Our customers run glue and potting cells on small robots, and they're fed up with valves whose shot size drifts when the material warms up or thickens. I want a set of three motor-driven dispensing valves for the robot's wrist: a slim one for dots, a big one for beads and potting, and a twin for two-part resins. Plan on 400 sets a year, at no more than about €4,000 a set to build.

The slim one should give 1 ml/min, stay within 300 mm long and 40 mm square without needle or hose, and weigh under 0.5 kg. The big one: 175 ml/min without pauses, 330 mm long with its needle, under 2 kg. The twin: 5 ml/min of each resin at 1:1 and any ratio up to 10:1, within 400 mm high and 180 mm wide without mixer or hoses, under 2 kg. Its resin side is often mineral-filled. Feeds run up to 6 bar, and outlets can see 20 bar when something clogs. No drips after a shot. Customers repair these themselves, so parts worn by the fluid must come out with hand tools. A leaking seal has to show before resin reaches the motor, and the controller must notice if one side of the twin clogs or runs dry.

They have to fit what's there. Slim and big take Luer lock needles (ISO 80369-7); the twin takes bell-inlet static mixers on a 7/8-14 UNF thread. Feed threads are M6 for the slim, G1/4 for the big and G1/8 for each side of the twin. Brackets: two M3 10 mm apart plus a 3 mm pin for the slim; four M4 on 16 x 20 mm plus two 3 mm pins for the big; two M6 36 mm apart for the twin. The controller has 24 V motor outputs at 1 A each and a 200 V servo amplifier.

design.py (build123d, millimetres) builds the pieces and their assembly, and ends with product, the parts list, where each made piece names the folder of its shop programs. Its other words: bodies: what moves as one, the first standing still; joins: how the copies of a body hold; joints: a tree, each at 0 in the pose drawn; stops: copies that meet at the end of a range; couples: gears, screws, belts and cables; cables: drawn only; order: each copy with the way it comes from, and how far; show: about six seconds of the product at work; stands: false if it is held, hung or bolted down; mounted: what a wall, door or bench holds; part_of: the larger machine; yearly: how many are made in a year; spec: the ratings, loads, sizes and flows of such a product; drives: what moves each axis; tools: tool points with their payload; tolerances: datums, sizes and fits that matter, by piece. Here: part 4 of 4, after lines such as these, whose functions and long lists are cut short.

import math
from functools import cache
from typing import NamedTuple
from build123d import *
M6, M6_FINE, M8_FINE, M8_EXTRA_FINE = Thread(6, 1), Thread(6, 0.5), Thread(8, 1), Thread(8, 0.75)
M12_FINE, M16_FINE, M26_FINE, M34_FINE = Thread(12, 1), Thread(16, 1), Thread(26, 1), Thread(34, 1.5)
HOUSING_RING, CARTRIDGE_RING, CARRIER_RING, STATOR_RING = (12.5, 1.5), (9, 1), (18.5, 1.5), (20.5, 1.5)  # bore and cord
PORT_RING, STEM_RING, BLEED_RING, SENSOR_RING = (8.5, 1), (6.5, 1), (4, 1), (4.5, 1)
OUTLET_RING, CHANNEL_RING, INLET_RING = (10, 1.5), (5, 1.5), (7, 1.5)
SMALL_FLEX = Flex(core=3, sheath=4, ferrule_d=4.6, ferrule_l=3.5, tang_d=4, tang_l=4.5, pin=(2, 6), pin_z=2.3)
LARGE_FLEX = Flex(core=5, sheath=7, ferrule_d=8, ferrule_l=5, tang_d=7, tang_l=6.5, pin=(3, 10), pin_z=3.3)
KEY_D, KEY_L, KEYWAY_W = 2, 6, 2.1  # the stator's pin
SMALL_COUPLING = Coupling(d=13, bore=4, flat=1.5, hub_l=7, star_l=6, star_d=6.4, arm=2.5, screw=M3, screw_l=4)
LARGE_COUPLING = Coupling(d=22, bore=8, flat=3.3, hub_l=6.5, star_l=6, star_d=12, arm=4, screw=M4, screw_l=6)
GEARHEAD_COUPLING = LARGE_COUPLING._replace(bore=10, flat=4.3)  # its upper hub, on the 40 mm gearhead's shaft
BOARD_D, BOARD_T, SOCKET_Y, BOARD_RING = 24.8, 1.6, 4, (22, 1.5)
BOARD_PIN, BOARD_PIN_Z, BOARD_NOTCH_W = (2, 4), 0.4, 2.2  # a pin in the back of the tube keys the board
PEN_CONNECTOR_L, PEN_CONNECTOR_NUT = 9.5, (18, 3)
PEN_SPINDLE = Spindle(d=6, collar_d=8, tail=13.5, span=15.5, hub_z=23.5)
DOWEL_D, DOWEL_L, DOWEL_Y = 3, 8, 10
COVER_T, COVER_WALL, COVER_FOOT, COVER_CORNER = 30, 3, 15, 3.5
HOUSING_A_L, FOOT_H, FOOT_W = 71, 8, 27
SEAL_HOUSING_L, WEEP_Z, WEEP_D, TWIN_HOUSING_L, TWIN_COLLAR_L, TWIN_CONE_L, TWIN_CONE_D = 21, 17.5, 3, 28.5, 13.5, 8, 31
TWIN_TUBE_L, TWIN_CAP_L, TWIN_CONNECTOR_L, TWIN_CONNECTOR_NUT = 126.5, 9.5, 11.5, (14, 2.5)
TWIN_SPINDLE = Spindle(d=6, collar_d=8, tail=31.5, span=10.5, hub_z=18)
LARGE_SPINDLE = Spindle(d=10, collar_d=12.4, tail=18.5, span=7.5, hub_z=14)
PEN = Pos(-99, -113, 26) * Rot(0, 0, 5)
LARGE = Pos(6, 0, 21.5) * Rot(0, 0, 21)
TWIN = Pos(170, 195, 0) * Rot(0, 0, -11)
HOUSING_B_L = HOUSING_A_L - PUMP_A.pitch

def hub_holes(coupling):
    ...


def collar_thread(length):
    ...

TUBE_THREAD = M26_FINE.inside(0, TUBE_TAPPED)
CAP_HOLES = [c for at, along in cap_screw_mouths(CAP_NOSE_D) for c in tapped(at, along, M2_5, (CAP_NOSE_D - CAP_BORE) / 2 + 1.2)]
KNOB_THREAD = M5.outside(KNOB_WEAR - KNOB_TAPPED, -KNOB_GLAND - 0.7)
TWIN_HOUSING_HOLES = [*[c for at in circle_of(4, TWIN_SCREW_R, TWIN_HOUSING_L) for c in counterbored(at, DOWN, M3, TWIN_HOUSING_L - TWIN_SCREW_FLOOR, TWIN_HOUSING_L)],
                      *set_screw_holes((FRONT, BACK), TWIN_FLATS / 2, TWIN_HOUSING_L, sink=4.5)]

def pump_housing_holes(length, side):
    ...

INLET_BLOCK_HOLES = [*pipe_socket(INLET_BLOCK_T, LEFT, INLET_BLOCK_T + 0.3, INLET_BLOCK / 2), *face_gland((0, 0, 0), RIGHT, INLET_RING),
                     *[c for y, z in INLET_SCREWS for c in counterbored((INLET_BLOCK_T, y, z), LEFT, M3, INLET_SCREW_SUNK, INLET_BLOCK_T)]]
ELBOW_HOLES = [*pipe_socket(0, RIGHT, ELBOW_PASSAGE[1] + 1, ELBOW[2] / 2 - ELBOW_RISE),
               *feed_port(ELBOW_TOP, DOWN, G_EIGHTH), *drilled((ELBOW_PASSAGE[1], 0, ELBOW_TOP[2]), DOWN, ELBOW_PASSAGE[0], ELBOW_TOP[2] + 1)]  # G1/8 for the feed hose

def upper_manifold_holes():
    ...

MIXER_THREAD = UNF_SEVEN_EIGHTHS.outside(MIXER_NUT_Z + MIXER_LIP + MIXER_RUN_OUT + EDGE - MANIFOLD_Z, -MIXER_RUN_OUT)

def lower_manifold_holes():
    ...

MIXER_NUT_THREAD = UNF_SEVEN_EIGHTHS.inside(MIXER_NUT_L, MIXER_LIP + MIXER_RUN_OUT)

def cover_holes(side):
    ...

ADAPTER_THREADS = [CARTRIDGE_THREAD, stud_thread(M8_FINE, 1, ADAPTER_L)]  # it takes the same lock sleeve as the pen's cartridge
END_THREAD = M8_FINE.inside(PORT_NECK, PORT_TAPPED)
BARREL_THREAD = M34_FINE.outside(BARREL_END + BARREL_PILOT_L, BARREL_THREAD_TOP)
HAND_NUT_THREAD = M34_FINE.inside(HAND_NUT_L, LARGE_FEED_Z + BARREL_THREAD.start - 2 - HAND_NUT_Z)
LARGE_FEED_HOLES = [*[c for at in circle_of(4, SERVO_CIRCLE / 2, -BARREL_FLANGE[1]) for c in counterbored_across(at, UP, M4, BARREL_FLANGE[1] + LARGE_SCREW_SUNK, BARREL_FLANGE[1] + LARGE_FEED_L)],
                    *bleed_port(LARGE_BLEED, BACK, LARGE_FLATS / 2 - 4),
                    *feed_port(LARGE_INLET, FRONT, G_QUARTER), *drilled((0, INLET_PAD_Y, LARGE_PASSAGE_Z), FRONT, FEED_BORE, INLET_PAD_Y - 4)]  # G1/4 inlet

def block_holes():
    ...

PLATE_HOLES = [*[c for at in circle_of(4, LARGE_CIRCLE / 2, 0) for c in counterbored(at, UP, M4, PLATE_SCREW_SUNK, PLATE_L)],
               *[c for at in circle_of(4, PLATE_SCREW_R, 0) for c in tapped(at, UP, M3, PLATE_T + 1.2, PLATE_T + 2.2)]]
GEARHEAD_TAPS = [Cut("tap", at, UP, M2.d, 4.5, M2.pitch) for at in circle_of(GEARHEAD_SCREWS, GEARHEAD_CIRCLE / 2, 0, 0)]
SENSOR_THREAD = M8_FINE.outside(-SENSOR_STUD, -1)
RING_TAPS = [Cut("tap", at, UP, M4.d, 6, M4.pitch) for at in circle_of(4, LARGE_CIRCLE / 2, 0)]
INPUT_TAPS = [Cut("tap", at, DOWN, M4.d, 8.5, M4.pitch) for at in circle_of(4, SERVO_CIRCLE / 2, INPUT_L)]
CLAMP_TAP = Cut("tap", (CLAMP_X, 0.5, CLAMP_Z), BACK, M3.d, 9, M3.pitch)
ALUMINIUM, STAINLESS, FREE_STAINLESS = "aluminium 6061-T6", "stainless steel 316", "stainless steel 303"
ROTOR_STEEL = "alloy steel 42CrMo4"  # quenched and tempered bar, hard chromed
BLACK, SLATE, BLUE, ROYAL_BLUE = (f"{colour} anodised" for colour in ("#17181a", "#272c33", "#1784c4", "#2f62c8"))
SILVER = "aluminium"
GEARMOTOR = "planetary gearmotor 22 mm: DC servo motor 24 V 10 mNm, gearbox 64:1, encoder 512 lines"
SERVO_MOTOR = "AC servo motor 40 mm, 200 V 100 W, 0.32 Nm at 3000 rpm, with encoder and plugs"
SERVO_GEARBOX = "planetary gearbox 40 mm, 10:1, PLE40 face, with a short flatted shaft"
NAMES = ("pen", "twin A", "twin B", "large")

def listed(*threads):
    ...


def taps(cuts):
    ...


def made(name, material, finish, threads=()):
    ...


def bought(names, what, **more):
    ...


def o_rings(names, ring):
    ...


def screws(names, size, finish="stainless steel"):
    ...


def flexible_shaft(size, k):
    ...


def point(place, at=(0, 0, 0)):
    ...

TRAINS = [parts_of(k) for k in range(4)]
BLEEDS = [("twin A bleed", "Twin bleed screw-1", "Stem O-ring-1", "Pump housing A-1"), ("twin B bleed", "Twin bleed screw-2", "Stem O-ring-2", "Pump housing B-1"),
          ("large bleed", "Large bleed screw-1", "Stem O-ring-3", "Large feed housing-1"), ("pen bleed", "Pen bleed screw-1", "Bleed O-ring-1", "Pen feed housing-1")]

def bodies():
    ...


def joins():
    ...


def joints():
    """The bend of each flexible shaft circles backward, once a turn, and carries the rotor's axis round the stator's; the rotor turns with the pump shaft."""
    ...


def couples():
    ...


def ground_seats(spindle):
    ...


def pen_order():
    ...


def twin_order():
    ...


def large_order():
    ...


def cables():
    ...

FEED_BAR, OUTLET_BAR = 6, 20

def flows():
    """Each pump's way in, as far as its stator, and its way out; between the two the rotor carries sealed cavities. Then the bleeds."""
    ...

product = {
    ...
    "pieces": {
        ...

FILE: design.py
        **made("Pen tube", ALUMINIUM, BLACK, listed(TUBE_THREAD)),
        **made("Pen cap", ALUMINIUM, BLACK, taps(CAP_HOLES)),
        **made("Drive board", "FR4", "green"),
        **made("Small hub", ALUMINIUM, SILVER, taps(hub_holes(SMALL_COUPLING))),
        **made("Large hub", ALUMINIUM, SILVER, taps(hub_holes(LARGE_COUPLING))),
        **made("Gearhead hub", ALUMINIUM, SILVER, taps(hub_holes(GEARHEAD_COUPLING))),
        **{k: v for name in ("Pen rotor", "Rotor A", "Rotor B", "Large rotor") for k, v in made(name, ROTOR_STEEL, "chrome").items()},
        **{k: v for name in ("Pen shaft", "Twin shaft", "Large shaft", "Sleeve A", "Sleeve B", "Large sleeve", "Large seal carrier")
           for k, v in made(name, STAINLESS, "stainless steel").items()},
        **{k: v for name in ("Pen lining", "Lining A", "Lining B", "Large lining") for k, v in made(name, "rubber FKM", "black rubber").items()},
        **made("Mixer nut", FREE_STAINLESS, "stainless steel", listed(MIXER_NUT_THREAD)),
        **made("Lower manifold", ALUMINIUM, SILVER, listed(MIXER_THREAD) + taps(lower_manifold_holes())),
        **made("Upper manifold", ALUMINIUM, SILVER, taps(upper_manifold_holes())),
        **made("Sensor cover A", ALUMINIUM, BLACK, taps(cover_holes(-1))),
        **made("Sensor cover B", ALUMINIUM, BLACK, taps(cover_holes(1))),
        **made("Pump housing A", ALUMINIUM, BLACK, taps(pump_housing_holes(HOUSING_A_L, -1))),
        **made("Pump housing B", ALUMINIUM, BLACK, taps(pump_housing_holes(HOUSING_B_L, 1))),
        **made("Twin bleed screw", STAINLESS, "stainless steel", listed(KNOB_THREAD)),
        **made("Inlet block", ALUMINIUM, SILVER, taps(INLET_BLOCK_HOLES)),
        **made("Inlet pipe", STAINLESS, "stainless steel"),
        **made("Inlet elbow", ALUMINIUM, SILVER, taps(ELBOW_HOLES)),
        **made("Twin seal housing", ALUMINIUM, BLUE),
        **made("Twin bearing housing", ALUMINIUM, BLUE, taps(TWIN_HOUSING_HOLES)),
        **made("Twin collar", ALUMINIUM, BLUE, listed(collar_thread(TWIN_COLLAR_L))),
        **made("Twin tube", ALUMINIUM, SLATE, listed(TUBE_THREAD)),
        **made("Twin cap", ALUMINIUM, SLATE, taps(CAP_HOLES)),
        **made("Needle adapter", STAINLESS, "stainless steel", listed(*ADAPTER_THREADS)),
        **made("End piece", STAINLESS, "steel", listed(END_THREAD)),
        **made("Hand nut", ALUMINIUM, ROYAL_BLUE, listed(HAND_NUT_THREAD)),
        **made("Large feed housing", ALUMINIUM, BLACK, listed(BARREL_THREAD) + taps(LARGE_FEED_HOLES)),
        **made("Large bleed screw", ALUMINIUM, ROYAL_BLUE, listed(KNOB_THREAD)),
        **made("Large bearing block", ALUMINIUM, ROYAL_BLUE, taps(block_holes())),
        **made("Top plate", ALUMINIUM, BLACK, taps(PLATE_HOLES)),

        **bought("Gearhead", GEARMOTOR, material="steel", finish="steel", grams=45, threads=taps(GEARHEAD_TAPS)),
        **bought("Gearhead output", GEARMOTOR, material="steel", finish="steel", grams=25),
        **bought("Motor", GEARMOTOR, material="steel", finish="blackened steel", grams=38),
        **bought("Motor rotor", GEARMOTOR, material="copper", finish="copper", grams=20),
        **bought("Encoder", GEARMOTOR, material="PBT-GF30", finish="black plastic", grams=2),
        **bought("Board socket", "JST B6B-ZR socket, 6 ways, 1 A", material="PA6", finish="white plastic"),
        **bought("Board plug", "JST ZHR-6 plug, 6 ways, 1 A", material="PA6", finish="white plastic"),
        **bought("Pen connector", "M16 panel connector for supply and encoder, 6 pins, 24 V 5 A", material="brass", finish="nickel", grams=10, threads=listed(M16_FINE.outside(PEN_CONNECTOR_L, -1))),
        **bought("Pen connector nut", "panel nut M16 x 1", material="brass", finish="nickel", threads=listed(M16_FINE.inside(0, PEN_CONNECTOR_NUT[1]))),
        **bought("Twin connector", "M12 panel connector for supply and encoder, 6 pins, 24 V 2 A", material="brass", finish="nickel", grams=8, threads=listed(M12_FINE.outside(TWIN_CONNECTOR_L, -1))),
        **bought("Twin connector nut", "panel nut M12 x 1", material="brass", finish="nickel", threads=listed(M12_FINE.inside(0, TWIN_CONNECTOR_NUT[1]))),
        **bought("Pressure sensor", "pressure sensor 0 to 25 bar, 24 V, M8 x 1 flush diaphragm", material=STAINLESS, finish="stainless steel", grams=12, threads=listed(SENSOR_THREAD)),
        **bought("Sensor socket", "M8 panel connector for supply and signal, 4 pins, 24 V 1 A", material="brass", finish="nickel", threads=listed(M8_EXTRA_FINE.outside(-COVER_WALL - 1, 0))),
        **bought("Servo motor", SERVO_MOTOR, material="steel", finish="#2a2a2c paint", grams=310),
        **bought("Servo rotor", SERVO_MOTOR, material="steel", finish="steel", grams=85),
        **bought("Servo encoder", SERVO_MOTOR, material="PBT-GF30", finish="#333335 plastic", grams=42),
        **bought("Power plug, Encoder plug", SERVO_MOTOR, material="PBT-GF30", finish="black plastic"),
        **bought("Large gearhead", SERVO_GEARBOX, material="steel", finish="steel", grams=135, threads=taps(RING_TAPS)),
        **bought("Large gearhead output", SERVO_GEARBOX, material="steel", finish="steel", grams=75),
        **bought("Gearhead flange", SERVO_GEARBOX, material="aluminium", finish="#222224 paint", grams=75, threads=taps(INPUT_TAPS)),
        **bought("Gearhead input", SERVO_GEARBOX, material="steel", finish="steel", threads=taps([CLAMP_TAP])),
        **bought("Needle", "tapered dispensing needle, 1.2 mm bore, Luer lock hub", material="stainless steel 304", finish="stainless steel"),
        **bought("Small star", "coupling star 13 mm, 92 Shore A", material="TPU", finish="red rubber"),
        **bought("Large star", "coupling star 22 mm, 98 Shore A", material="TPU", finish="red rubber"),
        **bought("Small lip seal", "lip seal 6 x 10 x 2.5, high-molecular polyethylene", material="HDPE", finish="white plastic", flexible=True),
        **bought("Large lip seal", "lip seal 10 x 16 x 3, high-molecular polyethylene", material="HDPE", finish="white plastic", flexible=True),
        **bought("Small inner ring, Small outer ring", "BEARING 696"),
        **bought("Large inner ring, Large outer ring", "BEARING 6800"),
        **flexible_shaft("Pen", 0), **flexible_shaft("Twin", 1), **flexible_shaft("Large", 3),
        **o_rings("Housing O-ring, Sleeve O-ring", HOUSING_RING), **o_rings("Stem O-ring, Stud O-ring", STEM_RING), **o_rings("Port O-ring", PORT_RING),
        **o_rings("Bleed O-ring", BLEED_RING), **o_rings("Cartridge O-ring", CARTRIDGE_RING), **o_rings("Carrier O-ring", CARRIER_RING), **o_rings("Stator O-ring", STATOR_RING),
        **o_rings("Outlet O-ring", OUTLET_RING), **o_rings("Channel O-ring", CHANNEL_RING), **o_rings("Inlet O-ring", INLET_RING), **o_rings("Board O-ring", BOARD_RING),
        **o_rings("Sensor O-ring", SENSOR_RING),
        **screws("Gearhead screw", "ISO4762 M2x6"), **screws("Clamp screw, Plate screw", "ISO4762 M3x10", "blackened steel"),
        **screws("Inlet screw", "ISO4762 M3x16"), **screws("Pen housing screw, Pump screw", "ISO4762 M3x20"), **screws("Cover screw", "ISO4762 M3x25"),
        **screws("Twin housing screw", "ISO4762 M3x30"), **screws("Servo screw", "ISO4762 M4x10", "blackened steel"), **screws("Large housing screw", "ISO4762 M4x20"),
        **screws("Manifold screw", "ISO4762 M4x30"), **screws("Large gearhead screw", "ISO4762 M4x8", "blackened steel"),
        **screws("Pen bleed screw", "ISO7380 M4x6"), **screws("Cap screw", "ISO7380 M2.5x5", "blackened steel"),
        **screws("Pipe screw", "ISO4026 M3x5"), **screws("Pen drive screw, Twin drive screw, Small hub screw", "ISO4026 M3x4", "blackened steel"), **screws("Large hub screw", "ISO4026 M4x6", "blackened steel"),
        **screws("Stator pin", f"ISO2338 {KEY_D}x{KEY_L}"), **screws("Manifold dowel", f"ISO2338 {DOWEL_D}x{DOWEL_L}"),
        **screws("Board pin", "ISO2338 {}x{}".format(*BOARD_PIN)), **screws("Small joint pin", "ISO2338 {}x{}".format(*SMALL_FLEX.pin)), **screws("Large joint pin", "ISO2338 {}x{}".format(*LARGE_FLEX.pin)),
    },
    "bodies": bodies(),
    "joins": joins(),
    "tolerances": {"Pen shaft": ground_seats(PEN_SPINDLE), "Twin shaft": ground_seats(TWIN_SPINDLE), "Large shaft": ground_seats(LARGE_SPINDLE)},
    "joints": joints(),
    "couples": couples(),
    "stops": [{"joint": name, "at": 0, "between": [screw, housing]} for name, screw, _, housing in BLEEDS],
    # 10 mNm x 64 x 0.7 = 0.45 N m at 120 rpm; 0.32 N m x 10 x 0.9 = 2.8 N m at 300 rpm. No brakes: the stators' grip holds the rotors.
    # At 20 bar the pumps take about 0.06 (pen), 0.1 (twin) and 1.2 N m. A rotor stuck in cured resin stalls its motor: at the peak the necks bear 130, 290 and 220 MPa of shear, and yield at 520.
    "drives": [{"joint": name, "by": [p["motor"], p["spinning"][0]], **({"rated": 2.8, "peak": 5, "speed": 1800} if name == "large" else {"rated": 0.45, "peak": 0.7, "speed": 720})}
               for name, p in zip(NAMES, TRAINS)],
    "tools": [{"on": on, "at": point(place), "payload_kg": 0.05} for on, place in (("Pen cartridge-1", PEN), ("Needle-1", LARGE), ("Lower manifold-1", TWIN))],
    # Supplies, all from the separate controller, whose emergency stop cuts both motor rails and vents the feed:
    #   24 V, to be limited to 0.6 A in the controller's settings, for each 22 mm motor, from its H-bridge: connector pins 1 and 2, red pair, drive board (TVS diode, ferrites, capacitor), red pair, motor.
    #   5 V, 20 mA for each 22 mm encoder, with channels A and B back to the controller's counter: connector pins 3 to 6, grey leads, drive board (decoupling, pull-ups), encoder.
    #   200 V three-phase, 1.1 A and 1.9 A peak, with earth, from the servo amplifier: the 5 mm lead and power plug of the large motor.
    #   5 V, 100 mA and serial data for the large motor's encoder: the 4.2 mm lead and encoder plug.
    #   24 V, 20 mA for each pressure sensor, 4 to 20 mA back to the controller's analogue input: M8 socket and grey lead under the cover.
    "cables": cables(),
    # Set screws, tubes and the needle sleeves go in with thread locker. Both leads are plugged to a board while it is still outside its tube, and coil up as board and cap go in.
    "order": [*pen_order(), *large_order(), *twin_order()],
    "show": [{"move": {name: 360 for name, *_ in BLEEDS}, "seconds": 1},  # open the bleeds, and shut them once the air is out
             {"move": {name: 0 for name, *_ in BLEEDS}, "seconds": 1},
             {"move": {"pen": 1080, "twin A": 1080, "twin B": 540, "large": 1440}, "seconds": 3.5, "steady": True},  # a bead; the twin mixes 2 to 1
             {"move": {"pen": 990, "twin A": 990, "twin B": 495, "large": 1350}, "seconds": 0.6}],  # suck back the drip
    "spec": {"grams": 3700,
             "volts": 24,  # pen and twin; the large valve's motor takes 200 V from its amplifier, fused there and earthed through its lead
             "flows": flows(),
             "mates": [["Inlet insert-1", "M6"], ["Inlet elbow-1", "G1/8"], ["Inlet elbow-2", "G1/8"], ["Large feed housing-1", "G1/4"]],
             "loads": [{"in": copy, "bar": OUTLET_BAR} for copy in ("Pen cartridge-1", "End piece-1", "Lower manifold-1")]},
}
